**Hand-over after the visit to the school-contest supplier**

They need a fast line-following robot car, sold loose as a kit or ready built to technical schools that enter a national contest. They expect to take 400 a year. Schools compare prices but also want to win, so this is a middle-priced product.

- **Contest box:** at most 120 mm wide, 160 mm long and 50 mm high. Ready to run, it should weigh no more than 300 g.
- **Track:** an indoor floor with a line about 20 mm wide and joints with steps up to 1 mm. Halls are dry and reach 40 °C.
- **Pace:** 3 m/s within 2 m of a standing start, and 1.5 m/s round bends of 0.5 m radius.
- **Start:** the car waits in front of a wall and leaves when it lifts. It must notice the wall without touching it, at a distance the team sets, up to 500 mm.
- **Knocks:** it will run into that wall (30 N on whatever meets it first), and somebody will lean a hand on the middle of the deck (50 N).
- **Controller:** the pupils program Arduino Nano modules and want to plug in their own. The module is 43.2 × 17.8 mm, with two rows of 15 pins at 2.54 mm pitch, 15.24 mm apart.
- **Power:** the schools have chargers for three-cell lithium polymer packs, 11.1 V nominal and 12.6 V full. One charge should give 15 minutes of driving.
- **Handling:** pupils assemble and repair it with hand tools. Switching off, changing the program and unplugging the pack must not need anything taken apart.

We have the usual small-machine shop: printing, milling and turning, sheet cutting and folding, small moulds and castings, and board assembly. Plating and toolmaking go to local firms. Motors, sensors, batteries, connectors and fasteners come from catalogues.

The designer's answer:

Coordinates: x runs across the car from its centreline, y = 0 is the axle, travel is toward −y, and z is height above the floor.

**1. What the pace and the knocks ask for**

- Reaching 3 m/s in 2 m takes 3²/(2 × 2) = 2.25 m/s². At the 300 g limit that is 0.68 N at the floor.
- A 0.5 m bend at 1.5 m/s takes 4.5 m/s² sideways, about 1.2 N at an expected 275 g.
- A 50 N hand at y = −55 puts about 27 N on the axle and 23 N on the front supports. With the car's weight, each wheel sees about 14 N.

**2. Steer with the wheel speeds**

Two driven wheels at the rear and two ball casters at the front let the car turn with no linkage. A steered front axle would need a servo and pivots where the line sensor has to sit. A single middle caster would stand in the sensor row. Two casters 98 mm apart at y = −117.5 sit almost in line with the row at y = −118, so they fix its height where it reads.

**3. Two motors across 120 mm**

- The motors lie end to end on one axis. Each is a 16 mm class brushed gearmotor: 12 V, 4,000 rpm, 4.85:1.
- The shaft tips are 118.6 mm apart and the wheel faces 119 mm. The solder tags keep 6 mm between them for wires. Staggered motors would put the wheels out of line.
- With 39 mm tyres, 3 m/s needs 1,470 rpm. At 11.1 V this motor runs free at about 3,700 rpm. A 1,500 rpm version would reach only 1,390.
- Torque needed at 300 g is 0.68 N × 19.5 mm / 2 = 6.6 mN m a wheel. The motor gives 8 rated and 34 stalled.
- The wheel overhangs the motor's bush by 11.5 mm, with no outer bearing. 14 N × 11.5 mm on a 2.97 mm shaft gives about 63 MPa, which hardened steel carries.

**4. A plate to bear a hand, thin enough for the motors**

- One flat plate, 141.5 × 115 × 4 mm, carries everything. It is laser-cut black acrylic, since 400 a year doesn't repay a large mould.
- A single circuit board could serve as chassis, but a broken nose would then scrap the electronics.
- The weakest section is at y = −44, where a slot and the two post holes leave about 22 mm of width. 27 N × 44 mm there gives about 20 MPa.
- A 3 mm plate would see 36 MPa before the holes raise it. A 5 mm plate would not pass through the 4.75 mm gap described next.

**5. Motor feet under the plate**

The motors' undersides are only 0.75 mm above the plate, so a 1 mm foot cannot lie on top. Each bracket is folded 1 mm steel with its foot below the plate and its upright on the gearbox face. The plate slides between foot and motor. A strap over the motor would have to squeeze into the 1.75 mm below the controller board.

A steel bar, 82 × 12.5 × 3 mm and 23 g, lies on the plate behind the motors and presses the driven wheels down for the bends. It is tapped for the brackets' four rear screws, so it needs no fasteners of its own. At 3 mm it passes 0.77 mm clear of the motors.

**6. Wheels that keep their tyres at 4,000 rpm**

- The hub is turned aluminium, held by a radial M4 set screw on the shaft's flat.
- The tyre is a Shore A 20 silicone sleeve between two flanges. Its foot is 0.8 mm wider than the gap, so the flanges grip it with about 0.2 N a millimetre, against the 0.1 N pull of 4,000 rpm. Fitted, it swells to about 39.8 mm.
- The set screw lies under the tyre, which keeps the tread whole. The price is that the tyre comes off before the wheel.

**7. Eight eyes close to the floor**

- Eight reflective pairs at 9.525 mm pitch span 66.7 mm, so a 20 mm line within the row always covers at least two.
- The row is 118 mm ahead of the axle. At 3 m/s that gives 39 ms of warning.
- The bar hangs on two M2 screws, its underside 3.6 mm above the floor. The screw heads are the lowest fixed points drawn, at 2.0 mm; the optics under the bar are not drawn.
- Its plugs rise through a notch in the nose.

**8. The wall sensor takes the crash**

A bought M18 infrared sensor, adjustable to 500 mm, sits level with the nose. Its axis at z = 32.5 leaves 4.6 mm between the line-sensor plugs and the barrel for the wires to turn. The bracket is 3 mm acrylic bent hot. 30 N × 18.5 mm across the foot's holes gives 17 MPa.

**9. A board over the motors**

- The controller board stands on two 18 mm brass posts at its front. Rear posts would run into the motors, so the rear edge is free and must be steadied while its terminals are tightened.
- Shorter 15 mm posts would put the board at z = 26, below the motor tops at 27.25.
- The Nano plugs into two socket strips, with its USB socket open to the right. The slide switch's knob stands above the terminals.
- A step-down converter makes the 5 V. A linear regulator would lose (11.1 − 5) × 0.15 = 0.9 W beside a motor fuse that must stay cool in a 40 °C hall.

**10. Pack and wires**

- The 400 mAh pack is 20.5 mm high and won't go under the board, where there is 18 mm. It is strapped at the front left, and moves the centre of mass about 35 × 31/275 = 3.9 mm to that side.
- Both motors stalled draw 3.2 A. The pack can give 12 A, enough to start a fire if a supply lead chafes through between the motors. A 5 A fuse is therefore soldered straight into the XT30 socket's plus cup, and the plus lead starts behind it.
- The XT30 socket is tied to the left tab, and its plug stands 8 mm past the edge for the fingers.
- Ten jumpers run flat along the deck, under the wall sensor's foot, and up round the board's front edge.
- Each motor has two wires to its own terminal. The supply leads run under the board and rise between the motors.

**Making**

- Plate: laser-cut; the two M2 holes are drilled.
- Motor brackets: laser-cut, folded, tumbled, zinc plated.
- Steel bar: laser-cut, tapped, zinc plated.
- Sensor bracket: laser-cut, bent hot over a form.
- Hubs: turned, drilled, cross-tapped.
- Tyres: pressed in a two-part mould.
- Both boards: etched, reflowed, then their through-hole parts soldered.
- Wires: soldered to the motors, the wall sensor's plug and the power socket with its fuse before packing, for kits and spares alike.
- Bought: gearmotors, casters, wall sensor, Nano, pack, posts, switches, connectors, jumpers, fuse, ties, fasteners.

**Assembly**

1. Push the casters up through the plate and draw a cable tie round each tube.
2. Lay the steel bar on the plate's rear edge. Screw each motor, its wires already on, to its bracket, and the brackets to the plate and the bar.
3. Slide on the hubs, lock the set screws, stretch on the tyres.
4. Hang the line sensor and plug in its jumpers.
5. Bolt the sensor bracket over the jumpers and clamp the wall sensor.
6. Strap down the pack, unplugged.
7. Fit posts, board and Nano, its programming pins clipped by 3 mm. Connect the wires and press the jumper loops down.
8. Tie down the power socket. Plug in the pack last.

For service, the Nano and the jumpers' plugs pull off, and each motor comes off with its bracket. To replace a jumper, the sensor bracket must be lifted first.

**Check against the brief**

- Width: met, 119 mm, with each hub locked 0.2 mm proud of its shaft tip; only 0.5 mm a side is spare. Length: met, about 148 of 160 mm.
- Height 50 mm: not settled, about 49.7 mm at the jumper loops, on swollen tyres. Only 0.3 mm is spare, which the sheet's and the brackets' ±0.2 mm each can use up. The loops are pressed down again before a start, but the jumpers need shorter plugs at the board before release. Whole, the Nano's programming pins would reach about 52 mm, so 3 mm are clipped off; a school's own module needs the same clip.
- Mass 300 g: about 275 g estimated, 264 g in the drawn pieces and the rest in wires and the boards' chips, to be weighed.
- 3 m/s in 2 m: met by calculation, to be timed.
- Bends: to be tested. Without the steel bar the car weighs about 253 g. I estimate 60 % of that on the driven wheels, so about 1.5 N of grip at a friction coefficient of 1, against 1.1 N needed sideways. The casters give no side grip, so holding the nose in the bend also takes about 0.5 N fore and aft at each wheel. Together that is √(1.14² + (2 × 0.49)²) = 1.5 N, with nothing to spare. With the bar the driven wheels carry about 176 g and grip with 1.73 N, against √(1.24² + (2 × 0.47)²) = 1.56 N needed. The off-centre pack makes the two sides differ.
- 20 mm line: met. 1 mm joints: the screw heads pass 1.0 mm above them; whether the optics clear them and the 9 mm caster balls climb them smoothly at speed is to be tested. There is no suspension, so wheel load on an uneven floor is to be tested.
- Wall distance: open. The sensor's 500 mm is just the limit, and infrared reaches less far on a dark wall. The buyer must name the wall's colour; a dark one may need a longer-range sensor. The sensor's trimmer faces the board's jumpers about 30 mm away, so setting it takes a short screwdriver.
- 50 N hand: met by calculation for the shaft (63 MPa, hardened steel takes over 500) and motor bracket (about 73 MPa, 85 at its lower screw hole, DC01 takes 140) with the hand on the bare deck, where the plate's 20 MPa holds too. Over the Nano it is open: 42 N × 44 mm gives about 32 MPa in the plate until the board sags onto the motors, and the slot's ends can more than double that, against acrylic's 70 or so. The brackets see about 130 MPa there, and a board resting on the motors can bend them past 140. Before release the board must be lengthened and propped on the steel bar behind the motors, clear of them. The bought casters, at about 12 N each, the motors' bushes, and the controller board, which a palm meets before the plate, are to be tested.
- 30 N crash: met by calculation for the bracket, 17 MPa, or about 40 at the holes' edges, against about 70 for acrylic. The bought sensor's lens, barrel and plastic nuts are to be tested.
- 15 minutes: met by calculation. Rated current is 1.6 × 8/34 = 0.38 A a motor, about 0.83 A with the electronics, so about 29 minutes.
- 40 °C: to be tested.
- Nano and three-cell pack: met. The pack's own short leads are unfused up to the XT30 socket, and only the charger balances its cells. Behind the socket the 5 A fuse guards the supply lead: it lies above the 3.2 A of two stalled motors and below the pack's 12 A.
- Hand tools: met. Screws, tyres, ties and plugs need no more. Motors, wall sensor and power socket come with their wires already on, in kits and as spares, since pupils would otherwise have to solder; a blown fuse is changed with its socket. Glued casters could not be replaced, so a cable tie holds each by its tube, which stands 3.5 mm above the plate; whether it stays tight when the car is knocked is to be tested.
- Switch, USB and pack plug within reach: met. The knob stands 3 mm above the terminals, the USB socket opens to the right, and the plug is 8 mm past the edge.
- 400 a year: suits these processes. Price: not costed.

design.py (build123d, millimetres) builds the pieces and their assembly, and ends with product, the parts list, where each made piece names the folder of its shop programs. Its other words: bodies: what moves as one, the first standing still; joins: how the copies of a body hold; joints: a tree, each at 0 in the pose drawn; holds_by: the pair that keeps a setting, or hand, or load; stops: copies that meet at the end of a range; couples: gears, screws, belts and cables; rolls: how it runs on the floor; cables: drawn only; order: each copy with the way it comes from, and how far; show: about six seconds of the product at work; slack: loose by nature, but captive; along: threaded on before the wire is fixed; in_place: wound, tied or threaded where it sits; yearly: how many are made in a year; spec: the ratings, loads, sizes and flows of such a product; drives: what moves each axis. Part 1 of 2:

FILE: design.py
"""Fast line follower: an acrylic plate, two geared drive wheels, two ball casters, a Nano carrier and two infrared sensors."""
import math

from build123d import *

# The axle lies along x at y = 0; +x is the robot's left, and it drives toward -y.

UP = (Align.CENTER, Align.CENTER, Align.MIN)
DOWN = (Align.CENTER, Align.CENTER, Align.MAX)
SIDES = (1, -1)

# Fasteners: M3 on acrylic is tightened to 0.2 N m, and every screw and nut takes a thread lock that is safe on plastics
M3_HOLE, M2_HOLE = 3.2, 2.2
M3_NUT, M3_THIN_NUT, M2_NUT, M2_THIN_NUT = 2.4, 1.5, 1.6, 1

# Wheel
TYRE_D, TYRE_W, TYRE_EDGE = 39, 7.8, 0.5  # a Shore A 20 sleeve, stretched over the flange once the set screw is locked
AXLE_Z = TYRE_D / 2
WHEEL_FACE_X = 59.5
HUB_D, HUB_W, HUB_EDGE = 35.8, 9, 0.2
SEAT_D = 32  # the tyre's bed between two flanges
# The tyre's foot is moulded small for its bed and wide for the flanges, which grip it with 0.2 N a mm; 4,000 rpm pull with 0.1
TYRE_STRETCH, TYRE_SQUEEZE, TYRE_FOOT_D = 0.6, 0.8, 35
FLANGE_W = (HUB_W - TYRE_W) / 2
RECESS_D, RECESS_DEPTH, RECESS_EDGE = 29, 3, 0.5
BORE_D, BORE_LEAD = 3, 0.3
LIGHT_HOLES, LIGHT_D, LIGHT_PCD = 6, 6, 22.5
SET_D, SET_CORE, SET_LENGTH = 4, 3.3, 8  # radial M4 set screw under the tyre
SET_Z = (RECESS_DEPTH + HUB_W) / 2
SET_TAP_DEPTH = SEAT_D / 2
SET_DRILL_DEPTH = SET_TAP_DEPTH + 1.1
WHEEL_TURN = {1: 190, -1: 205}

# Chassis plate
PLATE_T, PLATE_Z = 4, 7  # extruded sheet, 4 +-0.2: with the brackets' +-0.2 and half a degree of bend, it fits the 4.75 under the motors
PLATE_TOP = PLATE_Z + PLATE_T
BEAM_X, BEAM_Y = 43.5, 13
REAR_NOTCH_X, REAR_FLOOR_X, REAR_FLOOR_Y = 21.7, 16.5, 5
END_NOTCH_X, END_NOTCH_Y = 41.5, 8
WAIST_X, DECK_X = 28, 37.5
TAB_X, TAB_REAR, TAB_FRONT = 43.5, -48.5, -68.5
LOBE_X, LOBE_REAR, NOSE_Y = 57.5, -106, -128.5
NOSE_NOTCH_X, NOSE_FLOOR_X, NOSE_FLOOR_Y = 31.5, 24, -120.5
WINDOW_X, WINDOW_Y, WINDOW_SLANT = (14.5, 23), (-73, -103), 6.5
WAIST_SLOT = (22.3, -28, 22, 4)  # x, y, length, width
CROSS_SLOTS = [(-28.5, 24, 10), (-43.5, 28, 4), (-67, 14, 4)]  # y, length, width
BEAM_HOLES_X, BEAM_HOLE_Y = (23.5, 31, 38.5), 9.5
TAB_HOLES_X, TAB_HOLES_Y = (31, 39.5), (-52, -65)

# Gearmotor, 16 mm class: its z runs outward from the gearbox face
MOTOR_X, MOTOR_D = 42, 15.5
GEARBOX_L, FRONT_T, BACK_T, CASE_WALL = 10.5, 2, 1, 0.4
CAN_L, CAN_FLATS, CAN_ROLL, CAP_L = 25, 12, 35, 1.5
CAN_END = -GEARBOX_L - CAN_L
MOTOR_SCREW_PITCH = 11
BUSH_D, BUSH_SEAT_D, BUSH_OUT, BUSH_IN = 6, 5, 1.5, 3
SHAFT_D, SHAFT_FLAT, SHAFT_L, FLAT_L = 2.97, 1, 17.3, 12  # 3 mm D-shaft, 2.5 over the flat
MODULE, PINION_Z, IDLER_Z, IDLER_PINION_Z, OUTPUT_Z = 0.2, 12, 28, 13, 27  # two spur stages, 4.85 : 1
IDLER_Y = MODULE * (PINION_Z + IDLER_Z) / 2
GEAR_RATIO = IDLER_Z / PINION_Z * OUTPUT_Z / IDLER_PINION_Z
GEAR_W, OUTPUT_GEAR_TOP, IDLER_GEAR_TOP, PIN_D = 1.5, -3.1, -6.3, 1
ROTOR_D, ROTOR_SHAFT_D, STACK_TOP, STACK_L, AIR_GAP = 9, 1.5, -15, 13, 0.3  # three-pole armature
COMMUTATOR_D, COMMUTATOR_TOP, COMMUTATOR_L = 3, -30.5, 3.5
TAG_R, TAG_OUT = 5.5, 2
TAG_END = CAN_END - CAP_L - TAG_OUT

# Motor bracket: its z = 0 is the plate's underside, its x = 0 the gearbox face
BRACKET_T, BRACKET_BEND_R, BRACKET_FOOT_L, BRACKET_FOOT_W, BRACKET_CORNER = 1, 0.5, 21.5, 25, 2  # foot under the plate
BRACKET_RISE = AXLE_Z - PLATE_Z
BRACKET_BUSH_HOLE = BUSH_D + 0.2
BRACKET_HOLES = [(x - MOTOR_X, s * BEAM_HOLE_Y) for x in BEAM_HOLES_X[::2] for s in SIDES]

# Steel weight on the plate behind the motors, tapped for the brackets' rear screws
WEIGHT_L, WEIGHT_W, WEIGHT_T, WEIGHT_Y = 82, 12.5, 3, 12.75
WEIGHT_HOLES = [(s * x, BEAM_HOLE_Y - WEIGHT_Y) for x in BEAM_HOLES_X[::2] for s in SIDES]

# Ball caster
CASTER_X, CASTER_Y, CASTER_HOLE = 49, -117.5, 12
CASTER_WALL, CASTER_TOP, CASTER_FLANGE_D = 0.8, PLATE_TOP + 3.5, 14
CASTER_PLAY = 0.2  # the nylon cup slips into its hole and is kept there by a cable tie round its tube; its flange bears under the plate
BALL_D, BALL_PLAY = 9, 0.1

# Pin headers and jumper plugs, 2.54 mm pitch
PITCH, PIN_SQ, PIN_HOLE = 2.54, 0.64, 1
HEADER_H, PIN_ABOVE, PIN_BELOW, PIN_CLIPPED = 2.5, 6, 3, 1.8
PLUG_W, PLUG_H, CONTACT_W, CONTACT_H = 2.5, 12, 1.6, 9
WIRE_D = 1.3

# Line sensor bar: drawn with its optics up, and fitted upside down
BAR_L, BAR_W, BAR_T = 74.93, 12.7, 0.8
OPTICS, OPTIC_PITCH, OPTIC_Y = 8, 9.525, 3.8
BAR_SCREW_X, BAR_SCREW_Y, BAR_HOLE_Y = 34.925, -125.5, -3.7
BAR_HOLES = [(x, BAR_HOLE_Y) for x in (-BAR_SCREW_X, 15.4, 20.5, BAR_SCREW_X)]
BAR_PINS = [(-17.145 + k * PITCH, -2.54) for k in range(11)]
BAR_SPARE_PADS = [(x, -5.08) for x in (*(x for x, _ in BAR_PINS[3:]), -31.1, -28.56, 23.6, 26.14, 28.68, 31.22)]
SPARE_HOLE = 0.7
BAR_Y, BAR_TOP = BAR_SCREW_Y - BAR_HOLE_Y, PLATE_Z - M2_THIN_NUT - M2_NUT
BARE_PIN = 2  # the emitters' enable pin takes no wire

# Wall sensor, M18 x 1, and its bracket
EYE_Z, EYE_FACE_Y, EYE_D = 32.5, -128.5, 18
LENS_L, BARREL_L, TAIL_L, BOOT_L = 2.5, 42, 3, 4
PLAIN_FRONT, PLAIN_REAR = 2, 5  # the barrel's ends have no thread
RING_NUT_L, RING_NUT_D, RING_NUT_AF, KNURL_L, KNURLS = 9, 24.5, 21.5, 5.5, 60
STAND_T, STAND_BEND_R, STAND_Y = 3, 3, -102  # 30 N on the lens bend the foot to 17 MPa across its holes
STAND_W, STAND_FOOT_L, STAND_CORNER, STAND_HOLE = 28, 11, 2, 18.3
STAND_SCREW_X, STAND_SCREW_Y = 10, -95.5
STAND_Z = PLATE_TOP + M3_THIN_NUT  # the ribbon runs under the foot
STAND_RISE = EYE_Z - STAND_Z

# Controller board: its x and y are the robot's
POST_X, POST_Y, POST_L, POST_AF, POST_STUD = 24.5, -44, 18, 4.7, 6
BOARD_T, BOARD_X, BOARD_REAR, BOARD_FRONT, EAR_Y = 2, 27.5, -2.5, -43, -1
EAR_R = BOARD_X - POST_X
BOARD_Z = PLATE_TOP + POST_L
BOARD_TOP = BOARD_Z + BOARD_T
BOARD_HOLES = [(s * POST_X, y) for s in SIDES for y in (POST_Y, EAR_Y)]
NANO_Y, NANO_L, NANO_W, NANO_T, NANO_ROWS, NANO_PINS, SOCKET_H = -19.5, 43.2, 17.8, 1.6, 15.24, 15, 8.5  # Arduino Nano socket
NANO_Z = BOARD_TOP + SOCKET_H + HEADER_H
NANO_TOP = NANO_Z + NANO_T
WALL_PLUG_TOP = BOARD_TOP + HEADER_H + SOCKET_H
NANO_PIN_AT = [((k - NANO_PINS // 2) * -PITCH * s, s * NANO_ROWS / 2) for s in SIDES for k in range(NANO_PINS)]
ICSP_X, ICSP_ABOVE = 19.05, 3  # the programming pins are clipped by 3, to stay under 50
ICSP_PIN_AT = [(ICSP_X + s * PITCH / 2, k * PITCH) for s in SIDES for k in (-1, 0, 1)]
TERMINAL_X, TERMINAL_Y = {"left": 21.8, "battery": 12.2, "right": -21.8}, -7.2
TERMINAL_PITCH, TERMINAL_W, TERMINAL_DEPTH, TERMINAL_H, TERMINAL_HOLE, ENTRY_Z = 3.5, 7.4, 6.4, 8.5, 1.2, 2.4
CAGE_W, CAGE_DEPTH, CAGE_H, CAGE_GRIP = 2.8, 4, 4.6, 0.04  # the terminal's wire cage
HEADER_Y, LINE_HEADER_X, WALL_HEADER_X = -35.5, 6.2, -22.7
LINE_PINS = [(LINE_HEADER_X + (4.5 - k) * PITCH, HEADER_Y) for k in range(10)]
SPARE_PINS = [(x, HEADER_Y - PITCH) for x, _ in LINE_PINS[1:-1]]  # 5 V and ground in turn, for further sensors
WALL_PINS = [(WALL_HEADER_X + k * PITCH, HEADER_Y) for k in (-1, 0, 1)]
MODE_AT, MODE_SIZE, MODE_ROWS = (-13.3, -34), (9.2, 9.8, 5.5), 7.62
MODE_PIN_AT = [(k * PITCH, s * MODE_ROWS / 2) for s in SIDES for k in (-1, 0, 1)]
# The switch slides along the rear edge, and its knob stands above the terminals, with a fingertip's room on both sides
SWITCH_AT, SWITCH_SIZE, SWITCH_PITCH, SWITCH_TRAVEL = (-2, -5.7), (8.6, 4.4, 4.7), 2, 2
KNOB_W, KNOB_H, KNOB_Z = 2, 7, 2.7
SWITCH_PIN_AT = [(k * SWITCH_PITCH, 0) for k in (-1, 0, 1)]


def about(centre, offsets):
    return [(centre[0] + x, centre[1] + y) for x, y in offsets]


TERMINAL_PINS = {name: [(x + s * TERMINAL_PITCH / 2, TERMINAL_Y) for s in SIDES] for name, x in TERMINAL_X.items()}
SOCKET_PINS, MODE_PINS, SWITCH_PINS = about((0, NANO_Y), NANO_PIN_AT), about(MODE_AT, MODE_PIN_AT), about(SWITCH_AT, SWITCH_PIN_AT)

# Battery, its ties and plugs
PACK_X, PACK_Y, PACK_W, PACK_L, PACK_H, PACK_R = 31, -92, 24, 40, 20.5, 3
FILM_T, PAD_T, PAD_END, CELLS = 0.2, 0.6, 2, 3  # three pouch cells in series
CELL_T = (PACK_H - 2 * FILM_T - 2 * PAD_T) / CELLS
TIES_Y, TIE_W, TIE_T, TIE_HEAD = (-79.5, -98), 2.5, 1, (4, 4.2, 3.4)
BALANCE_SIZE, BALANCE_PITCH = (20, 12.5, 6), 2.5
BALANCE_PLACE = Location((18, -47.3, PLATE_TOP + 9)) * Rot(0, 0, -34) * Rot(40, 0, 0)
# XT30 pair: the socket is tied down on the left tab behind the pack, and the plug stands out past the edge, to be pinched and pulled
POWER_PLUG_SIZE, POWER_PLUG_PITCH, POWER_PIN_D = (10, 10.2, 5.2), 5, 2  # each half
POWER_NOSE_L, POWER_SHROUD, POWER_CUP = 5, 0.6, 2
FUSE_D, FUSE_L, FUSE_GAP, FUSE_WIRE_D = 3.2, 9, 0.5, 0.8  # in its shrink sleeve, right behind the socket's plus cup
POWER_TIE_X, POWER_Y = TAB_HOLES_X[1], sum(TAB_HOLES_Y) / 2
POWER_PLUG_PLACE = Location((POWER_TIE_X + 2, POWER_Y, PLATE_TOP + POWER_PLUG_SIZE[2] / 2))


def round_corners(sketch, corners):
    """Rounds the corners (x, y, radius) of a sketch in the making."""
    for x, y, r in corners:
        if r:
            fillet(sketch.vertices().sort_by_distance((x, y, 0))[0], r)


# ---------------------------------------------------------------- made pieces

def make_chassis_plate():
    half = [(REAR_FLOOR_X, REAR_FLOOR_Y, 5), (REAR_NOTCH_X, BEAM_Y, 1), (BEAM_X, BEAM_Y, 3), (BEAM_X, END_NOTCH_Y, 1), (END_NOTCH_X, END_NOTCH_Y, 0.9),
            (END_NOTCH_X, -END_NOTCH_Y, 0.9), (BEAM_X, -END_NOTCH_Y, 1), (BEAM_X, -BEAM_Y, 3), (WAIST_X, -BEAM_Y, 6), (WAIST_X, TAB_REAR, 5),
            (TAB_X, TAB_REAR, 4), (TAB_X, TAB_FRONT, 4), (DECK_X, TAB_FRONT, 1.5), (DECK_X, LOBE_REAR, 6.5), (LOBE_X, LOBE_REAR, 8),
            (LOBE_X, NOSE_Y, 8), (NOSE_NOTCH_X, NOSE_Y, 1), (NOSE_FLOOR_X, NOSE_FLOOR_Y, 1)]
    corners = [(-x, y, r) for x, y, r in half] + half[::-1]
    with BuildPart() as plate:
        with BuildSketch() as outline:
            Polygon(*[c[:2] for c in corners], align=None)
            round_corners(outline, corners)
        extrude(amount=PLATE_T)
        with BuildSketch() as windows:
            inner, outer = WINDOW_X
            Polygon((outer, WINDOW_Y[0]), (inner, WINDOW_Y[0] - WINDOW_SLANT), (inner, WINDOW_Y[1] - WINDOW_SLANT), (outer, WINDOW_Y[1]), align=None)
            fillet(windows.vertices(), 0.6)
            with Locations(WAIST_SLOT[:2]):
                SlotOverall(*WAIST_SLOT[2:], rotation=90)
            mirror(about=Plane.YZ)
            for y, length, width in CROSS_SLOTS:
                with Locations((0, y)):
                    SlotOverall(length, width)
        extrude(amount=PLATE_T, mode=Mode.SUBTRACT)
        m3 = [(x, s * BEAM_HOLE_Y) for x in BEAM_HOLES_X for s in SIDES] + [(x, y) for x in TAB_HOLES_X for y in TAB_HOLES_Y]
        m3 += [(POST_X, POST_Y), (STAND_SCREW_X, STAND_SCREW_Y)]
        for d, places in ((M3_HOLE, m3), (M2_HOLE, [(BAR_SCREW_X, BAR_SCREW_Y)]), (CASTER_HOLE, [(CASTER_X, CASTER_Y)])):
            with Locations(*[(s * x, y) for x, y in places for s in SIDES]):
                Hole(d / 2)
    return plate.part


def bracket_foot():
    """The motor bracket's foot, up to where the bend starts."""
    with BuildSketch() as foot:
        with Locations((-BRACKET_BEND_R, 0)):
            Rectangle(BRACKET_FOOT_L - BRACKET_BEND_R, BRACKET_FOOT_W, align=(Align.MAX, Align.CENTER))
        fillet(foot.vertices(), BRACKET_CORNER)
        with Locations(*BRACKET_HOLES):
            Circle(M3_HOLE / 2, mode=Mode.SUBTRACT)
    return foot.sketch


def bracket_upright():
    """The motor bracket's upright: x runs up from where the bend ends."""
    axis = BRACKET_RISE - BRACKET_BEND_R
    with BuildSketch() as upright:
        Rectangle(axis, MOTOR_D, align=(Align.MIN, Align.CENTER))
        with Locations((axis, 0)):
            Circle(MOTOR_D / 2)
            Circle(BRACKET_BUSH_HOLE / 2, mode=Mode.SUBTRACT)
            with GridLocations(MOTOR_SCREW_PITCH, 0, 2, 1):
                Circle(M2_HOLE / 2, mode=Mode.SUBTRACT)
    return upright.sketch


def quarter_bend(radius, thickness, width):
    """A bend from a foot under z = 0 up into a wall beyond x = 0."""
    with BuildPart() as bend:
        with BuildSketch(Plane.XZ):
            with Locations((-radius, radius)):
                Circle(radius + thickness)
                Circle(radius, mode=Mode.SUBTRACT)
                Rectangle(radius + thickness, radius + thickness, align=(Align.MIN, Align.MAX), mode=Mode.INTERSECT)
        extrude(amount=width / 2, both=True)
    return bend.part


def angle_bracket(foot, upright, radius, thickness, width):
    bend = quarter_bend(radius, thickness, width)
    with BuildPart() as bracket:
        extrude(foot, amount=thickness, dir=(0, 0, -1))
        add(bend)
        extrude(Plane((0, 0, radius), x_dir=(0, 0, 1), z_dir=(1, 0, 0)) * upright, amount=thickness, dir=(1, 0, 0))
    return bracket.part


def make_motor_bracket():
    return angle_bracket(bracket_foot(), bracket_upright(), BRACKET_BEND_R, BRACKET_T, MOTOR_D)


def stand_foot():
    """The sensor bracket's foot, up to where the bend starts."""
    with BuildSketch() as foot:
        with Locations((-STAND_BEND_R, 0)):
            Rectangle(STAND_FOOT_L - STAND_BEND_R, STAND_W, align=(Align.MAX, Align.CENTER))
        fillet(foot.vertices().group_by(Axis.X)[0], STAND_CORNER)
        with Locations(*[(STAND_Y - STAND_SCREW_Y, s * STAND_SCREW_X) for s in SIDES]):
            Circle(M3_HOLE / 2, mode=Mode.SUBTRACT)
    return foot.sketch


def stand_upright():
    """The sensor bracket's upright with its round head: x runs up from where the bend ends."""
    axis = STAND_RISE - STAND_T - STAND_BEND_R
    with BuildSketch() as upright:
        Rectangle(axis, STAND_W, align=(Align.MIN, Align.CENTER))
        with Locations((axis, 0)):
            Circle(STAND_W / 2)
            Circle(STAND_HOLE / 2, mode=Mode.SUBTRACT)
    return upright.sketch


def make_sensor_bracket():
    return angle_bracket(stand_foot(), stand_upright(), STAND_BEND_R, STAND_T, STAND_W)


def make_rear_weight():
    """z = 0 lies on the plate."""
    with BuildPart() as weight:
        with BuildSketch():
            RectangleRounded(WEIGHT_L, WEIGHT_W, 2)
            with Locations(*WEIGHT_HOLES):
                Circle(1.5, mode=Mode.SUBTRACT)
        extrude(amount=WEIGHT_T)
    return weight.part


def make_wheel_hub():
    """z = 0 is the recessed inner face; the set screw lies along +x."""
    rim, seat, recess, bore, e = HUB_D / 2, SEAT_D / 2, RECESS_D / 2, BORE_D / 2, HUB_EDGE
    with BuildPart() as hub:
        with BuildSketch(Plane.XZ):
            Polygon((bore + BORE_LEAD, RECESS_DEPTH), (recess, RECESS_DEPTH), (recess, RECESS_EDGE), (recess + RECESS_EDGE, 0), (rim - e, 0), (rim, e),
                    (rim, FLANGE_W), (seat, FLANGE_W), (seat, HUB_W - FLANGE_W), (rim, HUB_W - FLANGE_W), (rim, HUB_W - e), (rim - e, HUB_W),
                    (bore + BORE_LEAD, HUB_W), (bore, HUB_W - BORE_LEAD), (bore, RECESS_DEPTH + BORE_LEAD), align=None)
        revolve(axis=Axis.Z)
        with Locations((0, 0, HUB_W)):
            with PolarLocations(LIGHT_PCD / 2, LIGHT_HOLES, start_angle=180 / LIGHT_HOLES):
                CounterSinkHole(LIGHT_D / 2, LIGHT_D / 2 + e, counter_sink_angle=90)
        with Locations(Plane((seat, 0, SET_Z), z_dir=(1, 0, 0))):
            Cylinder(SET_D / 2, SET_TAP_DEPTH, align=DOWN, mode=Mode.SUBTRACT)
            Cylinder(SET_CORE / 2, SET_DRILL_DEPTH, align=DOWN, mode=Mode.SUBTRACT)
    return hub.part


def make_tyre():
    """z = 0 is the tread's inner side."""
    tread, rim, foot, bore, swell = TYRE_D / 2, HUB_D / 2, TYRE_FOOT_D / 2, (SEAT_D - TYRE_STRETCH) / 2, TYRE_SQUEEZE / 2
    with BuildPart() as tyre:
        with BuildSketch(Plane.XZ) as section:
            Polygon((bore, -swell), (foot, -swell), (rim, 0), (tread, 0), (tread, TYRE_W), (rim, TYRE_W), (foot, TYRE_W + swell), (bore, TYRE_W + swell), align=None)
            fillet(section.vertices().group_by(Axis.X)[-1], TYRE_EDGE)
        revolve(axis=Axis.Z)
    return tyre.part


def controller_outline():
    with BuildSketch() as outline:
        with Locations((0, (BOARD_REAR + BOARD_FRONT) / 2)):
            Rectangle(2 * BOARD_X, BOARD_REAR - BOARD_FRONT)
        with Locations(*[(s * POST_X, (EAR_Y + POST_Y) / 2) for s in SIDES]):
            SlotCenterToCenter(EAR_Y - POST_Y, 2 * EAR_R, rotation=90)
        round_corners(outline, [(s * (POST_X - EAR_R), y, 0.8) for s in SIDES for y in (BOARD_REAR, BOARD_FRONT)])
    return outline.sketch


def make_controller_board():
    with BuildPart() as board:
        extrude(controller_outline(), amount=BOARD_T)
        for d, places in ((M3_HOLE, BOARD_HOLES), (TERMINAL_HOLE, sum(TERMINAL_PINS.values(), [])), (PIN_HOLE, SOCKET_PINS + LINE_PINS + SPARE_PINS + WALL_PINS + MODE_PINS + SWITCH_PINS)):
            with Locations(*places):
                Hole(d / 2)
    return board.part


def make_line_sensor_board():
    with BuildPart() as board:
        Box(BAR_L, BAR_W, BAR_T, align=UP)
        for d, places in ((M2_HOLE, BAR_HOLES), (PIN_HOLE, BAR_PINS), (SPARE_HOLE, BAR_SPARE_PADS)):
            with Locations(*places):
                Hole(d / 2)
    return board.part


# ---------------------------------------------------------------- bought: the gearmotor

def spur(teeth, turn):
    """An involute gear's outline, 20 degree pressure angle, with a tooth pointing at the angle turn."""
    pitch = MODULE * teeth / 2
    base, root, tip = pitch * math.cos(math.radians(20)), pitch - 1.25 * MODULE, pitch + 0.95 * MODULE
    involute = lambda r: math.tan(a := math.acos(min(base / r, 1))) - a
    half = lambda r: 0.46 * math.pi / teeth + involute(pitch) - involute(r)
    start, step = max(base, root + 0.02), 2 * math.pi / teeth
    with BuildSketch() as gear:
        with BuildLine():
            for k in range(teeth):
                at = lambda r, a: (r * math.cos(a + k * step + math.radians(turn)), r * math.sin(a + k * step + math.radians(turn)))
                for s in SIDES:
                    ThreePointArc(*[at(r, s * half(r)) for r in (start, (start + tip) / 2, tip)])
                Line(at(tip, -half(tip)), at(tip, half(tip)))
                Polyline(at(start, half(start)), at(root, half(start)), at(root, step - half(start)), at(start, step - half(start)))
        make_face()
    return gear.sketch


def can_section(inset=0):
    with BuildSketch() as section:
        Circle(MOTOR_D / 2 - inset)
        Rectangle(MOTOR_D + 1, CAN_FLATS - 2 * inset, mode=Mode.INTERSECT)
    return section.sketch


def make_gearbox_case():
    with BuildPart() as case:
        Cylinder(MOTOR_D / 2, GEARBOX_L - BACK_T, align=DOWN)
        with Locations((0, 0, -FRONT_T)):
            Cylinder(MOTOR_D / 2 - CASE_WALL, GEARBOX_L, align=DOWN, mode=Mode.SUBTRACT)
        with Locations((0, 0, -1.2)):
            Torus(MOTOR_D / 2, 0.15, mode=Mode.SUBTRACT)
        with Locations((0, IDLER_Y, -FRONT_T)):
            Cylinder(PIN_D, BUSH_IN - FRONT_T, align=DOWN)
            Cylinder(PIN_D / 2, BUSH_IN - FRONT_T, align=DOWN, mode=Mode.SUBTRACT)
        Hole(BUSH_SEAT_D / 2)
        with GridLocations(MOTOR_SCREW_PITCH, 0, 2, 1):
            Hole(1)
    return case.part


def make_gearbox_plate():
    """The back plate with the idler's pin."""
    with BuildPart() as plate:
        with Locations((0, 0, -GEARBOX_L)):
            Cylinder(MOTOR_D / 2, BACK_T, align=UP)
        chamfer(plate.edges().filter_by(GeomType.CIRCLE), 0.2)
        with Locations((0, IDLER_Y, -GEARBOX_L)):
            Cylinder(PIN_D, GEARBOX_L + IDLER_GEAR_TOP - GEAR_W - 0.1, align=UP)
            Cylinder(PIN_D / 2, GEARBOX_L - FRONT_T, align=UP)
        Hole(BUSH_SEAT_D / 2)
    return plate.part


def make_output_bush():
    with BuildPart() as bush:
        Cylinder(BUSH_D / 2, BUSH_OUT, align=UP)
        chamfer(bush.edges().group_by(Axis.Z)[-1], 0.3)
        Cylinder(BUSH_SEAT_D / 2, BUSH_IN, align=DOWN)
        Hole(BORE_D / 2 + 0.01)
    return bush.part


def make_output_shaft():
    """With its gear, the clip that holds it in the bush, and its flat toward +x."""
    gear = Plane.XY.offset(OUTPUT_GEAR_TOP) * spur(OUTPUT_Z, 90)
    with BuildPart() as shaft:
        Cylinder(SHAFT_D / 2, SHAFT_L, align=UP)
        chamfer(shaft.edges().group_by(Axis.Z)[-1], BORE_LEAD)
        Cylinder(SHAFT_D / 2, -OUTPUT_GEAR_TOP, align=DOWN)
        extrude(gear, amount=GEAR_W, dir=(0, 0, -1))
        with Locations((0, 0, BUSH_OUT + 0.1)):
            Cylinder(2.3, 0.4, align=UP)
        with Locations((SHAFT_FLAT, 0, SHAFT_L)):
            Box(SHAFT_D, SHAFT_D, FLAT_L, align=(Align.MIN, Align.CENTER, Align.MAX), mode=Mode.SUBTRACT)
    return shaft.part


def make_idler_gear():
    small = Plane.XY.offset(OUTPUT_GEAR_TOP) * spur(IDLER_PINION_Z, -90 + 180 / IDLER_PINION_Z)
    large = Plane.XY.offset(IDLER_GEAR_TOP) * spur(IDLER_Z, -90 + 180 / IDLER_Z)
    with BuildPart() as idler:
        extrude(small, amount=OUTPUT_GEAR_TOP - IDLER_GEAR_TOP, dir=(0, 0, -1))
        extrude(large, amount=GEAR_W, dir=(0, 0, -1))
        Hole(PIN_D / 2 + 0.02, depth=GEARBOX_L)
    return idler.part


def make_motor_can():
    with BuildPart() as can:
        extrude(Plane.XY.offset(-GEARBOX_L) * can_section(), amount=-CAN_L)
        fillet(can.edges().group_by(Axis.Z)[-1], 0.6)
        extrude(Plane.XY.offset(-GEARBOX_L - 2 * CASE_WALL) * can_section(CASE_WALL), amount=-CAN_L, mode=Mode.SUBTRACT)
        with Locations((0, 0, -GEARBOX_L)):
            Cylinder(BUSH_SEAT_D / 2, 2 * BACK_T)
            Hole(ROTOR_SHAFT_D / 2 + 0.02)
        with Locations(*[(s * MOTOR_D / 2, 0, -GEARBOX_L - 2.2) for s in SIDES]):
            Box(3, 4, 1, mode=Mode.SUBTRACT)  # vents
        with Locations(*[(0, s * CAN_FLATS / 2, CAN_END) for s in SIDES]):
            Box(4, 2, 2, align=UP, mode=Mode.SUBTRACT)  # keys for the brush cap
    return can.part


def make_motor_magnet():
    with BuildPart() as magnet:
        extrude(Plane.XY.offset(STACK_TOP + 1) * can_section(CASE_WALL), amount=-STACK_L - 2)
        Hole(ROTOR_D / 2 + AIR_GAP, depth=-CAN_END)
        split(bisect_by=Plane.YZ.offset(2.5))
    return magnet.part


def make_motor_rotor():
    """Shaft, pinion, three-pole stack and commutator."""
    pinion = Plane.XY.offset(IDLER_GEAR_TOP + 0.2) * spur(PINION_Z, 90)
    with BuildPart() as rotor:
        with BuildSketch(Plane.XY.offset(STACK_TOP)):
            Circle(ROTOR_D / 2)
            Circle(ROTOR_D / 2 - 0.6, mode=Mode.SUBTRACT)
            with PolarLocations(ROTOR_D / 2, 3, start_angle=60):
                Rectangle(2, 1.2, mode=Mode.SUBTRACT)
            with PolarLocations(2.1, 3):
                Rectangle(4.2, 1.4)
            Circle(1.4)
        extrude(amount=-STACK_L)
        with Locations((0, 0, IDLER_GEAR_TOP)):
            Cylinder(ROTOR_SHAFT_D / 2, IDLER_GEAR_TOP - CAN_END + CAP_L, align=DOWN)
        extrude(pinion, amount=GEAR_W + 0.6, dir=(0, 0, -1))
        with Locations((0, 0, COMMUTATOR_TOP)):
            Cylinder(COMMUTATOR_D / 2, COMMUTATOR_L, align=DOWN)
        with Locations((0, 0, -GEARBOX_L - BACK_T - 0.1)):
            Cylinder(COMMUTATOR_D / 2, 1, align=DOWN)
    return rotor.part


def make_motor_coil():
    with BuildPart() as coil:
        with BuildSketch(Plane.YZ.offset(1.5)):
            with Locations((0, STACK_TOP - STACK_L / 2)):
                RectangleRounded(4, STACK_L + 2.6, 1.5)
                Rectangle(1.4, STACK_L, mode=Mode.SUBTRACT)
        extrude(amount=1.8)
    return coil.part


def make_brush_cap():
    with BuildPart() as cap:
        extrude(Plane.XY.offset(CAN_END) * can_section(), amount=-CAP_L)
        chamfer(cap.edges().group_by(Axis.Z)[0], 0.3)
        extrude(Plane.XY.offset(CAN_END) * can_section(CASE_WALL), amount=1.4)
        with Locations(*[(0, s * (CAN_FLATS - CASE_WALL) / 2, CAN_END) for s in SIDES]):
            Box(4, CASE_WALL, 1.4, align=UP)
        with Locations((0, 0, CAN_END - CAP_L)):
            Cylinder(2.6, 1.2, align=DOWN)
            Cylinder(ROTOR_SHAFT_D / 2 + 0.02, 2 * CAP_L + 0.4, align=UP, mode=Mode.SUBTRACT)
        with Locations(*[(s * TAG_R, 0, CAN_END) for s in SIDES]):
            Box(0.4, 1.8, 8, mode=Mode.SUBTRACT)
    return cap.part


def make_motor_brush():
    """A solder tag that reaches through the cap and carries a brush to the commutator."""
    middle = COMMUTATOR_TOP - COMMUTATOR_L / 2
    with BuildPart() as brush:
        with Locations((TAG_R, 0, TAG_END)):
            Box(0.4, 1.8, middle + 0.8 - TAG_END, align=UP)
        with Locations((COMMUTATOR_D / 2, 0, middle)):
            Box(TAG_R - COMMUTATOR_D / 2, 1.2, 1.6, align=(Align.MIN, Align.CENTER, Align.CENTER))
    return brush.part


# ---------------------------------------------------------------- bought: casters, posts, wall sensor, battery

def make_caster_cup():
    """z = 0 is the floor."""
    tube, ball = (CASTER_HOLE - CASTER_PLAY) / 2, BALL_D / 2
    with BuildPart() as cup:
        with BuildSketch(Plane.XZ):
            Polygon((3.6, 2.2), (4.6, 2.2), (5.6, ball), (5.8, PLATE_Z - 1.2), (CASTER_FLANGE_D / 2, PLATE_Z - 1.2), (CASTER_FLANGE_D / 2, PLATE_Z), (tube, PLATE_Z),
                    (tube, CASTER_TOP - 0.3), (tube - 0.3, CASTER_TOP), (tube - CASTER_WALL, CASTER_TOP), (tube - CASTER_WALL, 9), (2.2, 9), (2.2, ball), align=None)
        revolve(axis=Axis.Z)
        with Locations((0, 0, ball)):
            Sphere(ball + BALL_PLAY / 2, mode=Mode.SUBTRACT)
    return cup.part


def make_caster_ball():
    with BuildPart() as ball:
        Sphere(BALL_D / 2)
    return ball.part


def make_post():
    with BuildPart() as post:
        with BuildSketch():
            RegularPolygon(POST_AF / 2, 6, major_radius=False)
        extrude(amount=POST_L)
        Cylinder(1.5, POST_L + POST_STUD, align=UP)
        chamfer(post.edges().group_by(Axis.Z)[-1], 0.4)
        Cylinder(1.5, 7, align=UP, mode=Mode.SUBTRACT)
    return post.part


def make_sensor_barrel():
    """z runs rearward from the lens face; the M18 x 1 thread is drawn as shallow rings"""
    r = EYE_D / 2
    ridges = [p for k in range(PLAIN_FRONT, BARREL_L - PLAIN_REAR) for p in ((r, LENS_L + k + 0.1), (r - 0.08, LENS_L + k + 0.5), (r, LENS_L + k + 0.9))]
    with BuildPart() as barrel:
        with BuildSketch(Plane.XZ):
            Polygon((r - 2, LENS_L), (r, LENS_L), *ridges, (r, LENS_L + BARREL_L), (r - 2, LENS_L + BARREL_L), align=None)
        revolve(axis=Axis.Z)
    return barrel.part


def make_sensor_lens():
    with BuildPart() as lens:
        Cylinder(EYE_D / 2 - 0.3, LENS_L, align=UP)
        fillet(lens.edges().group_by(Axis.Z)[0], 0.5)
        Cylinder(EYE_D / 2 - 2, LENS_L + 2, align=UP)
        Cylinder(EYE_D / 2 - 1.8, 1, align=UP, mode=Mode.SUBTRACT)
        with Locations(*[(s * 3.5, 0, -2.9) for s in SIDES]):
            Sphere(5.1, mode=Mode.SUBTRACT)
    return lens.part


def make_sensor_circuit():
    with BuildPart() as board:  # the sensor's own circuit
        with Locations((0, 0, LENS_L + 2)):
            Box(EYE_D - 4.1, 1, BARREL_L - 4, align=UP)
    return board.part


def make_sensor_tail():
    """The rear cap with its range trimmer, lamp and the lead's boot."""
    with BuildPart() as tail:
        with Locations((0, 0, LENS_L + BARREL_L)):
            Cylinder(EYE_D / 2 - 0.6, TAIL_L, align=UP)
            fillet(tail.edges().group_by(Axis.Z)[-1], 1)
            Cylinder(EYE_D / 2 - 2, 2, align=DOWN)
        with Locations((0, 0, LENS_L + BARREL_L + TAIL_L)):
            Cone(3.2, 2.4, BOOT_L, align=UP)
            with Locations((-5.3, 0), (0, 5.3)):
                Cylinder(1.2, 0.8, align=UP)
            with Locations((-5.3, 0, 0.8)):
                Box(0.5, 3, 0.5, align=DOWN, mode=Mode.SUBTRACT)
    return tail.part


def make_sensor_nut():
    """z = 0 is the knurled flange's face."""
    flutes = [((RING_NUT_D / 2 - 0.35 * (k % 2)) * math.cos(k * math.pi / KNURLS), (RING_NUT_D / 2 - 0.35 * (k % 2)) * math.sin(k * math.pi / KNURLS)) for k in range(2 * KNURLS)]
    with BuildPart() as nut:
        with BuildSketch():
            RegularPolygon(RING_NUT_AF / 2, 6, major_radius=False)
            Circle(RING_NUT_D / 2 - 0.6, mode=Mode.INTERSECT)
        extrude(amount=RING_NUT_L)
        with BuildSketch(Plane.XY, Plane.XY.offset(KNURL_L / 2 + 0.25)):
            Polygon(*flutes, align=None)
        extrude(amount=KNURL_L / 2 - 0.25)
        Hole(EYE_D / 2)
    return nut.part


def pack_body(inset):
    with BuildPart() as body:
        with Locations((0, 0, inset)):
            Box(PACK_W - 2 * inset, PACK_L - 2 * inset, PACK_H - 2 * inset, align=UP)
        fillet(body.edges(), PACK_R - inset)
    return body.part


def make_battery_sleeve():
    """Shrink film, drawn in round both ends."""
    outside, inside = pack_body(0), pack_body(FILM_T)
    with BuildPart() as sleeve:
        add(outside)
        add(inside, mode=Mode.SUBTRACT)
        with BuildSketch(Plane.XZ):
            with Locations((0, PACK_H / 2)):
                RectangleRounded(PACK_W - 2 * PACK_R - 0.5, PACK_H - 2 * PACK_R - 0.5, 4)
        extrude(amount=PACK_L, both=True, mode=Mode.SUBTRACT)
    return sleeve.part


def make_battery_padding():
    """Foam tape over top, bottom and both ends of the cells."""
    inside = pack_body(FILM_T)
    with BuildPart() as padding:
        add(inside)
        with Locations((0, 0, PACK_H / 2)):
            Box(PACK_W, PACK_L - 2 * FILM_T - 2 * PAD_END, CELLS * CELL_T, mode=Mode.SUBTRACT)
    return padding.part


def make_battery_cells():
    with BuildPart() as cells:
        with BuildSketch(Plane.XZ):
            with Locations((0, PACK_H / 2)):
                with GridLocations(0, CELL_T, 1, CELLS):
                    RectangleRounded(PACK_W - 2 * FILM_T - 0.2, CELL_T, 2)
        extrude(amount=PACK_L / 2 - FILM_T - PAD_END, both=True)
    return cells.part


def closed_tie(corners, head):
    """A cable tie drawn tight round the corners (x, z, radius), with its head at that place."""
    with BuildSketch() as loop:
        Polygon(*[c[:2] for c in corners], align=None)
        round_corners(loop, corners)
    with BuildPart() as tie:
        with BuildSketch(Plane.XZ):
            offset(loop.sketch, TIE_T)
        extrude(amount=TIE_W / 2, both=True)
        with Locations(head):
            Box(*TIE_HEAD)
            with Locations((0, 0, TIE_HEAD[2] / 2)):
                Box(TIE_T, TIE_W, 0.6, align=UP)  # the cut-off tail
        extrude(Plane.XZ * loop.sketch, amount=2 * TIE_W, both=True, mode=Mode.SUBTRACT)
    return tie.part


def make_cable_tie():
    """Round the pack, through the window and under the plate's edge; x and z are the robot's."""
    inner, outer, top = PACK_X - PACK_W / 2, PACK_X + PACK_W / 2, PLATE_TOP + PACK_H
    corners = [(inner, top, PACK_R), (inner, PLATE_TOP, 1), (WINDOW_X[1], PLATE_Z, 0), (DECK_X, PLATE_Z, 0), (outer, PLATE_TOP + 1, 1), (outer, top, PACK_R)]
    return closed_tie(corners, Location((outer + 0.3, 0, top + 0.3), (0, 45, 0)))


def make_socket_tie():
    """Round the power socket and through two of the tab's holes, with its head under the plate; z is the robot's."""
    half, top = TAB_HOLES_Y[0] - POWER_Y - TIE_T, PLATE_TOP + POWER_PLUG_SIZE[2]
    corners = [(-half, top, 0.5), (-half, PLATE_Z, 0), (half, PLATE_Z, 0), (half, top, 0.5)]
    return closed_tie(corners, Location((0, 0, PLATE_Z - TIE_HEAD[0] / 2 + 0.1), (0, 90, 0)))


def make_caster_tie():
    """Round the caster's tube; z = 0 is the plate's top."""
    tube = (CASTER_HOLE - CASTER_PLAY) / 2
    with BuildPart() as tie:
        with Locations((0, 0, TIE_HEAD[1] / 2)):
            Cylinder(tube + TIE_T, TIE_W)
        with Locations((0, tube + TIE_HEAD[2] / 2, TIE_HEAD[1] / 2)):
            Box(TIE_HEAD[0], TIE_HEAD[2], TIE_HEAD[1])
        Cylinder(tube, 4 * TIE_HEAD[1], mode=Mode.SUBTRACT)
    return tie.part


def make_balance_plug():
    """A four-way plug in its guard; the wires enter at x = 0."""
    length, width, height = BALANCE_SIZE
    with BuildPart() as plug:
        Box(length, width, height, align=(Align.MAX, Align.CENTER, Align.CENTER))
        chamfer(plug.edges().filter_by(Axis.X), 0.4)
        with Locations((-length / 2, 0, height / 2)):
            with GridLocations(0, 7, 1, 2):
                Box(length - 4, 1, 0.7, align=UP)
        with Locations((-length / 2, 0, -height / 2)):
            with GridLocations(9, BALANCE_PITCH, 2, 4):
                Box(3, 1.4, 0.8, align=UP, mode=Mode.SUBTRACT)
        with BuildSketch(Plane.YZ):
            with GridLocations(BALANCE_PITCH, 0, 4, 1):
                Rectangle(1.9, 2.4)
        extrude(amount=-5, mode=Mode.SUBTRACT)
    return plug.part


def power_section(inset=0):
    """The XT30's keyed outline: square on the plus side, round on the minus side."""
    _, width, height = POWER_PLUG_SIZE
    with BuildSketch(Plane.YZ) as section:
        Rectangle(width - 2 * inset, height - 2 * inset)
        fillet(section.vertices().group_by(Axis.X)[0], 2.4 - inset)
    return section.sketch


def power_half(side):
    """One half's grip, from the mating face at x = 0, with its ribs and two solder cups."""
    length, width, height = POWER_PLUG_SIZE
    with BuildPart() as half:
        extrude(power_section(), amount=length, dir=(side, 0, 0))
        with Locations(*[(side * (length - 2.5), 0, s * height / 2) for s in SIDES]):
            with GridLocations(1.2, 0, 3, 1):
                Box(0.6, width / 2, 0.4, mode=Mode.SUBTRACT)
        with Locations(*[(side * length, s * POWER_PLUG_PITCH / 2) for s in SIDES]):
            Cylinder(1, 2 * POWER_CUP, rotation=(0, 90, 0), mode=Mode.SUBTRACT)
    return half.part


def make_power_plug():
    """The pack's half: its live contacts lie inside the nose."""
    grip, nose = power_half(1), power_section(POWER_SHROUD + 0.1)
    with BuildPart() as plug:
        add(grip)
        extrude(nose, amount=POWER_NOSE_L, dir=(-1, 0, 0))
        with BuildSketch(Plane.YZ):
            with GridLocations(POWER_PLUG_PITCH, 0, 2, 1):
                Circle(POWER_PIN_D / 2 - 0.01)
        extrude(amount=-POWER_NOSE_L, mode=Mode.SUBTRACT)
    return plug.part


def make_power_socket():
    """The robot's half: two pins in a shroud."""
    grip, room = power_half(-1), power_section(POWER_SHROUD)
    with BuildPart() as socket:
        add(grip)
        extrude(room, amount=POWER_NOSE_L + 0.2, dir=(-1, 0, 0), mode=Mode.SUBTRACT)
        with BuildSketch(Plane.YZ.offset(-0.5)):
            with GridLocations(POWER_PLUG_PITCH, 0, 2, 1):
                Circle(POWER_PIN_D / 2)
        extrude(amount=-POWER_NOSE_L)
    return socket.part


def make_supply_fuse():
    """Placed like the socket: one wire in its plus cup, and the supply lead in the far end."""
    near, y = -POWER_PLUG_SIZE[0] - FUSE_GAP, POWER_PLUG_PITCH / 2
    with BuildPart() as fuse:
        with Locations((near - FUSE_L / 2, y)):
            Cylinder(FUSE_D / 2, FUSE_L, rotation=(0, 90, 0))
        with Locations((near + (FUSE_GAP + POWER_CUP) / 2, y)):
            Cylinder(FUSE_WIRE_D / 2, FUSE_GAP + POWER_CUP, rotation=(0, 90, 0))
        with Locations((near - FUSE_L, y)):
            Cylinder(1, 2 * POWER_CUP, rotation=(0, 90, 0), mode=Mode.SUBTRACT)
    return fuse.part


# ---------------------------------------------------------------- bought: plugs, switches and the Nano

def pin_strip(columns, rows=1):
    with BuildPart() as strip:
        with BuildSketch():
            with GridLocations(PITCH, PITCH, columns, rows):
                Polygon(*[(a * u * PITCH / 2, a * v * PITCH / 2) for a in SIDES for u, v in ((1, -0.7), (1, 0.7), (0.7, 1), (-0.7, 1))], align=None)
                Rectangle(PIN_SQ, PIN_SQ, mode=Mode.SUBTRACT)
        extrude(amount=HEADER_H)
    return strip.part


def make_bar_header():
    return pin_strip(len(BAR_PINS))


def make_line_header():
    return pin_strip(len(LINE_PINS))


def make_spare_header():
    return pin_strip(len(SPARE_PINS))


def make_wall_header():
    return pin_strip(len(WALL_PINS))


def make_nano_header():
    return pin_strip(NANO_PINS)


def make_programming_header():
    return pin_strip(2, 3)


def square_pin(tail):
    """z = 0 is the board's face."""
    with BuildPart() as pin:
        Box(PIN_SQ, PIN_SQ, HEADER_H + PIN_ABOVE, align=UP)
        Box(PIN_SQ, PIN_SQ, tail, align=DOWN)
    return pin.part


def make_header_pin():
    return square_pin(PIN_BELOW)


def make_bar_pin():
    """Clipped after soldering, to clear the floor."""
    return square_pin(PIN_CLIPPED)


def module_pin(above):
    """With its solder fillet on the module's far face."""
    with BuildPart() as pin:
        Box(PIN_SQ, PIN_SQ, HEADER_H + above, align=UP)
        Box(PIN_SQ, PIN_SQ, NANO_T + 1.1, align=DOWN)
        with Locations((0, 0, -NANO_T)):
            Cone(0.5, 0.9, 0.7, align=DOWN)
    return pin.part


def make_nano_pin():
    return module_pin(PIN_ABOVE)


def make_programming_pin():
    return module_pin(ICSP_ABOVE)


def make_jumper_plug():
    with BuildPart() as plug:
        Box(PLUG_W, PLUG_W, PLUG_H, align=UP)
        with Locations((0, 0, 0.8)):
            Box(CONTACT_W, CONTACT_W, PLUG_H, align=UP, mode=Mode.SUBTRACT)
        Box(1, 1, 1, align=UP, mode=Mode.SUBTRACT)
        with Locations((0, -PLUG_W / 2, 5)):
            Box(CONTACT_W, 1, 1.4, mode=Mode.SUBTRACT)  # latch window
        with Locations(*[(s * 0.65, -PLUG_W / 2, 5) for s in SIDES]):
            Box(0.3, 0.4, 5, align=UP, mode=Mode.SUBTRACT)
    return plug.part


def make_jumper_contact():
    with BuildPart() as contact:
        with Locations((0, 0, 0.8)):
            Box(CONTACT_W, CONTACT_W, CONTACT_H, align=UP)
        with Locations((0, -CONTACT_W / 2, 5)):
            Box(CONTACT_W - 0.2, 0.6, 1.2)
        Box(PIN_SQ - 0.02, PIN_SQ - 0.02, PIN_ABOVE + 0.5, align=UP, mode=Mode.SUBTRACT)
    return contact.part


def socket_strip(ways, tail):
    with BuildPart() as socket:
        Box(ways * PITCH + 0.4, PLUG_W, SOCKET_H, align=UP)
        with GridLocations(PITCH, 0, ways, 1):
            Box(PIN_SQ, 0.4, tail, align=DOWN)
            with Locations((0, 0, SOCKET_H)):
                Box(PIN_SQ - 0.02, PIN_SQ - 0.02, PIN_ABOVE + 0.5, align=DOWN, mode=Mode.SUBTRACT)
    return socket.part


def make_module_socket():
    return socket_strip(NANO_PINS, BOARD_T + 0.8)


def make_wall_plug():
    """The wall sensor's cores are soldered to its tails."""
    return socket_strip(len(WALL_PINS), 1)


def make_terminal_block():
    """The wires enter from +y."""
    d = TERMINAL_DEPTH / 2
    with BuildPart() as block:
        with BuildSketch(Plane.YZ):
            Polygon((-d, 0), (d, 0), (d, 4.6), (d - 1.3, TERMINAL_H), (-d + 1, TERMINAL_H), (-d, 5.6), align=None)
        extrude(amount=TERMINAL_W / 2, both=True)
        with Locations((TERMINAL_W / 2, 0)):
            Box(1, 1.2, 5.6, align=UP)  # the rib and groove by which blocks are ganged
        with Locations((-TERMINAL_W / 2, 0)):
            Box(0.6, 1.3, 5.6, align=UP, mode=Mode.SUBTRACT)
        with GridLocations(TERMINAL_PITCH, 0, 2, 1):
            Cylinder(1.35, TERMINAL_H, align=UP, mode=Mode.SUBTRACT)
            Box(CAGE_W - CAGE_GRIP, CAGE_DEPTH - CAGE_GRIP, CAGE_H, align=UP, mode=Mode.SUBTRACT)
            with Locations((0, d, ENTRY_Z)):
                Box(2.5, d, 3, mode=Mode.SUBTRACT)
    return block.part


def make_terminal_clamp():
    """Cage, slotted screw and solder pin as one"""
    with BuildPart() as clamp:
        Box(CAGE_W, CAGE_DEPTH, CAGE_H, align=UP)
        Cylinder(1.25, 6.8, align=UP)
        Cylinder(0.5, BOARD_T + 0.8, align=DOWN)
        with Locations((0, 0, 6.8)):
            Box(3, 0.5, 0.6, align=DOWN, mode=Mode.SUBTRACT)
        with Locations((0, 1, ENTRY_Z)):
            Box(1.9, 4, 2, mode=Mode.SUBTRACT)
    return clamp.part


def make_mode_switch():
    with BuildPart() as switch:
        Box(*MODE_SIZE, align=UP)
        with Locations((0, 0, MODE_SIZE[2])):
            with GridLocations(PITCH, 0, 3, 1):
                Box(1.5, 4, 1.2, align=DOWN, mode=Mode.SUBTRACT)
        with Locations(*MODE_PIN_AT):
            Box(PIN_SQ, 0.4, BOARD_T + 0.8, align=DOWN)
    return switch.part


def make_mode_slider():
    with BuildPart() as slider:
        Box(1.5, 4, 0.6, align=UP)
        with Locations((0, 1.1)):
            Box(1.5, 1.6, 2.2, align=UP)
    return slider.part


def make_power_switch():
    with BuildPart() as switch:
        Box(*SWITCH_SIZE, align=UP)
        with Locations((0, 0, SWITCH_SIZE[2])):
            Box(KNOB_W + SWITCH_TRAVEL, KNOB_W + 0.1, 1, align=DOWN, mode=Mode.SUBTRACT)
        with Locations((0, 0, KNOB_Z)):
            Box(KNOB_W + SWITCH_TRAVEL + 3.2, KNOB_W + 1.1, 1.05, align=UP, mode=Mode.SUBTRACT)
        with Locations(*SWITCH_PIN_AT):
            Box(0.4, PIN_SQ, BOARD_T + 0.8, align=DOWN)
    return switch.part


def make_switch_knob():
    with BuildPart() as knob:
        Box(KNOB_W + 3, KNOB_W + 1, 1, align=UP)
        Box(KNOB_W, KNOB_W, SWITCH_SIZE[2] - KNOB_Z + KNOB_H, align=UP)
        chamfer(knob.edges().group_by(Axis.Z)[-1], 0.2)
    return knob.part


def make_nano_board():
    with BuildPart() as board:
        Box(NANO_L, NANO_W, NANO_T, align=UP)
        with GridLocations((NANO_PINS + 1) * PITCH, NANO_ROWS, 2, 2):
            Hole(0.9)
        with Locations(*NANO_PIN_AT, *ICSP_PIN_AT):
            Hole(PIN_HOLE / 2)
    return board.part


def make_nano_chip():
    with BuildPart() as chip:
        with Locations((0, 0, 0.5)):
            Box(7, 7, 0.8, align=UP)
        chamfer(chip.edges().group_by(Axis.Z)[-1], 0.2)
    return chip.part


def make_nano_chip_leads():
    with BuildPart() as leads:
        with BuildSketch():
            Rectangle(6.4, 6.4)
            with GridLocations(0.8, 0, 8, 1):
                Rectangle(0.35, 9)
            with GridLocations(0, 0.8, 1, 8):
                Rectangle(9, 0.35)
        extrude(amount=0.5)
    return leads.part


def make_usb_socket():
    """USB mini-B; its mouth faces -x."""
    with BuildPart() as usb:
        with BuildSketch(Plane.YZ) as shell:
            Polygon((-3.2, 0), (3.2, 0), (3.2, 1.2), (3.85, 2), (3.85, 3.9), (-3.85, 3.9), (-3.85, 2), (-3.2, 1.2), align=None)
        extrude(amount=9)
        with BuildSketch(Plane.YZ):
            offset(shell.sketch_local, -0.4, kind=Kind.INTERSECTION)
            with Locations((0, 2.4)):
                Rectangle(5, 0.9, mode=Mode.SUBTRACT)
        extrude(amount=6, mode=Mode.SUBTRACT)
        with Locations((3.5, 0, 3.9)):
            with GridLocations(0, 3.6, 1, 2):
                Box(3.6, 0.8, 1, mode=Mode.SUBTRACT)
        with Locations((4.8, 0, 0)):
            with GridLocations(5.4, 0, 2, 1):
                Box(1.8, 9.8, 0.4, align=UP)
    return usb.part


def make_reset_button():
    with BuildPart() as button:
        Box(3.6, 6, 1.6, align=UP)
        Box(1.5, 3, 2.5, align=UP)
    return button.part


def make_nano_lamp():
    with BuildPart() as lamp:
        Box(2, 1.25, 0.8, align=UP)
    return lamp.part


def make_nano_resonator():
    with BuildPart() as resonator:
        Box(3.2, 1.3, 0.4, align=UP)
        Box(2.8, 1.1, 0.9, align=UP)
    return resonator.part


def make_nano_resistor():
    with BuildPart() as resistor:
        Box(1.6, 0.8, 0.5, align=UP)
    return resistor.part


# ---------------------------------------------------------------- bought: screws and nuts

def pan_screw(d, length, head_d, head_h):
    """ISO 7045."""
    with BuildPart() as screw:
        Cylinder(head_d / 2, head_h, align=UP)
        fillet(screw.edges().group_by(Axis.Z)[-1], head_h / 2)
        Cylinder(d / 2, length, align=DOWN)
        chamfer(screw.edges().group_by(Axis.Z)[0], d / 8)
        with Locations((0, 0, head_h)):
            for turn in (0, 90):
                Box(d, d / 4, head_h / 2, rotation=(0, 0, turn), align=DOWN, mode=Mode.SUBTRACT)
    return screw.part


def hex_nut(d, flats, height):
    """ISO 4032 and ISO 4035."""
    with BuildPart() as nut:
        Cylinder(flats * 0.6, height, align=UP)
        chamfer(nut.edges().filter_by(GeomType.CIRCLE), flats * 0.09)
        with BuildSketch():
            RegularPolygon(flats / 2, 6, major_radius=False)
        extrude(amount=height, mode=Mode.INTERSECT)
        Hole(d / 2)
    return nut.part


def make_set_screw():
    with BuildPart() as screw:
        Cylinder(SET_D / 2, SET_LENGTH, align=DOWN)
        chamfer(screw.edges().group_by(Axis.Z)[0], 0.45)
        with BuildSketch():
            RegularPolygon(1, 6, major_radius=False)
        extrude(amount=-2.3, mode=Mode.SUBTRACT)
    return screw.part


# ---------------------------------------------------------------- places

FLIP = Rot(180, 0, 0)
SIDE = {1: Location(), -1: Rot(0, 0, 180)}
MOTOR = {s: SIDE[s] * Plane((MOTOR_X, 0, AXLE_Z), x_dir=(0, 0, 1), z_dir=(1, 0, 0)).location for s in SIDES}
CAN = {s: MOTOR[s] * Rot(0, 0, CAN_ROLL) for s in SIDES}
HUB = {s: MOTOR[s] * Pos(0, 0, WHEEL_FACE_X - HUB_W - MOTOR_X) * Rot(0, 0, WHEEL_TURN[s]) for s in SIDES}
EYE = Plane((0, EYE_FACE_Y, EYE_Z), x_dir=(-1, 0, 0), z_dir=(0, 1, 0)).location
BRACKET_BOLTS = [(s * (MOTOR_X + x), y) for s in SIDES for x, y in BRACKET_HOLES]

BAR_HEADER = [(-x, BAR_Y + y, BAR_TOP) for x, y in BAR_PINS]
BAR_PLUGS = [p for k, p in enumerate(BAR_HEADER) if k != BARE_PIN]
BOARD_PLUGS, WALL_HEADER, SPARE_HEADER = ([(x, y, BOARD_TOP) for x, y in pins] for pins in (LINE_PINS, WALL_PINS, SPARE_PINS))
NANO = Location((0, NANO_Y, NANO_TOP))

if __name__ == "__main__":
    motor_bracket, hub, tyre, set_screw, post = make_motor_bracket(), make_wheel_hub(), make_tyre(), make_set_screw(), make_post()
    case, back_plate, bush, shaft, idler = make_gearbox_case(), make_gearbox_plate(), make_output_bush(), make_output_shaft(), make_idler_gear()
    can, magnet, rotor, coil, brush_cap, brush = make_motor_can(), make_motor_magnet(), make_motor_rotor(), make_motor_coil(), make_brush_cap(), make_motor_brush()
    cup, ball, ring_nut, tie = make_caster_cup(), make_caster_ball(), make_sensor_nut(), make_cable_tie()
    caster_tie, programming_pin = make_caster_tie(), make_programming_pin()
    pin, bar_pin, plug, contact, socket = make_header_pin(), make_bar_pin(), make_jumper_plug(), make_jumper_contact(), make_module_socket()
    terminal, clamp, slider = make_terminal_block(), make_terminal_clamp(), make_mode_slider()
    nano_header, nano_pin, lamp, resistor = make_nano_header(), make_nano_pin(), make_nano_lamp(), make_nano_resistor()
    m3x8, m3x12, m2x3, m2x18 = pan_screw(3, 8, 5.6, 2.4), pan_screw(3, 12, 5.6, 2.4), pan_screw(2, 3, 4, 1.6), pan_screw(2, 18, 4, 1.6)
    m3_nut, m3_thin_nut, m2_nut, m2_thin_nut = hex_nut(3, 5.5, M3_NUT), hex_nut(3, 5.5, M3_THIN_NUT), hex_nut(2, 4, M2_NUT), hex_nut(2, 4, M2_THIN_NUT)
    assembly = Compound(children=[
        Location((0, 0, PLATE_Z)) * make_chassis_plate(),  # Chassis plate-1
        *[SIDE[s] * Pos(MOTOR_X, 0, PLATE_Z) * motor_bracket for s in SIDES],  # Motor bracket
        *[Pos(x, y, PLATE_Z - BRACKET_T) * FLIP * m3x8 for x, y in BRACKET_BOLTS],  # Screw M3x8
        *[Pos(x, y, PLATE_TOP) * m3_nut for x, y in BRACKET_BOLTS if y < 0],  # Nut M3
        Location((0, WEIGHT_Y, PLATE_TOP)) * make_rear_weight(),  # Rear weight-1
        *[MOTOR[s] * Pos(k * MOTOR_SCREW_PITCH / 2, 0, BRACKET_T) * m2x3 for s in SIDES for k in SIDES],  # Screw M2x3
        *[MOTOR[s] * case for s in SIDES],  # Gearbox case
        *[MOTOR[s] * back_plate for s in SIDES],  # Gearbox plate
        *[MOTOR[s] * bush for s in SIDES],  # Output bush
        *[MOTOR[s] * Rot(0, 0, WHEEL_TURN[s]) * shaft for s in SIDES],  # Output shaft
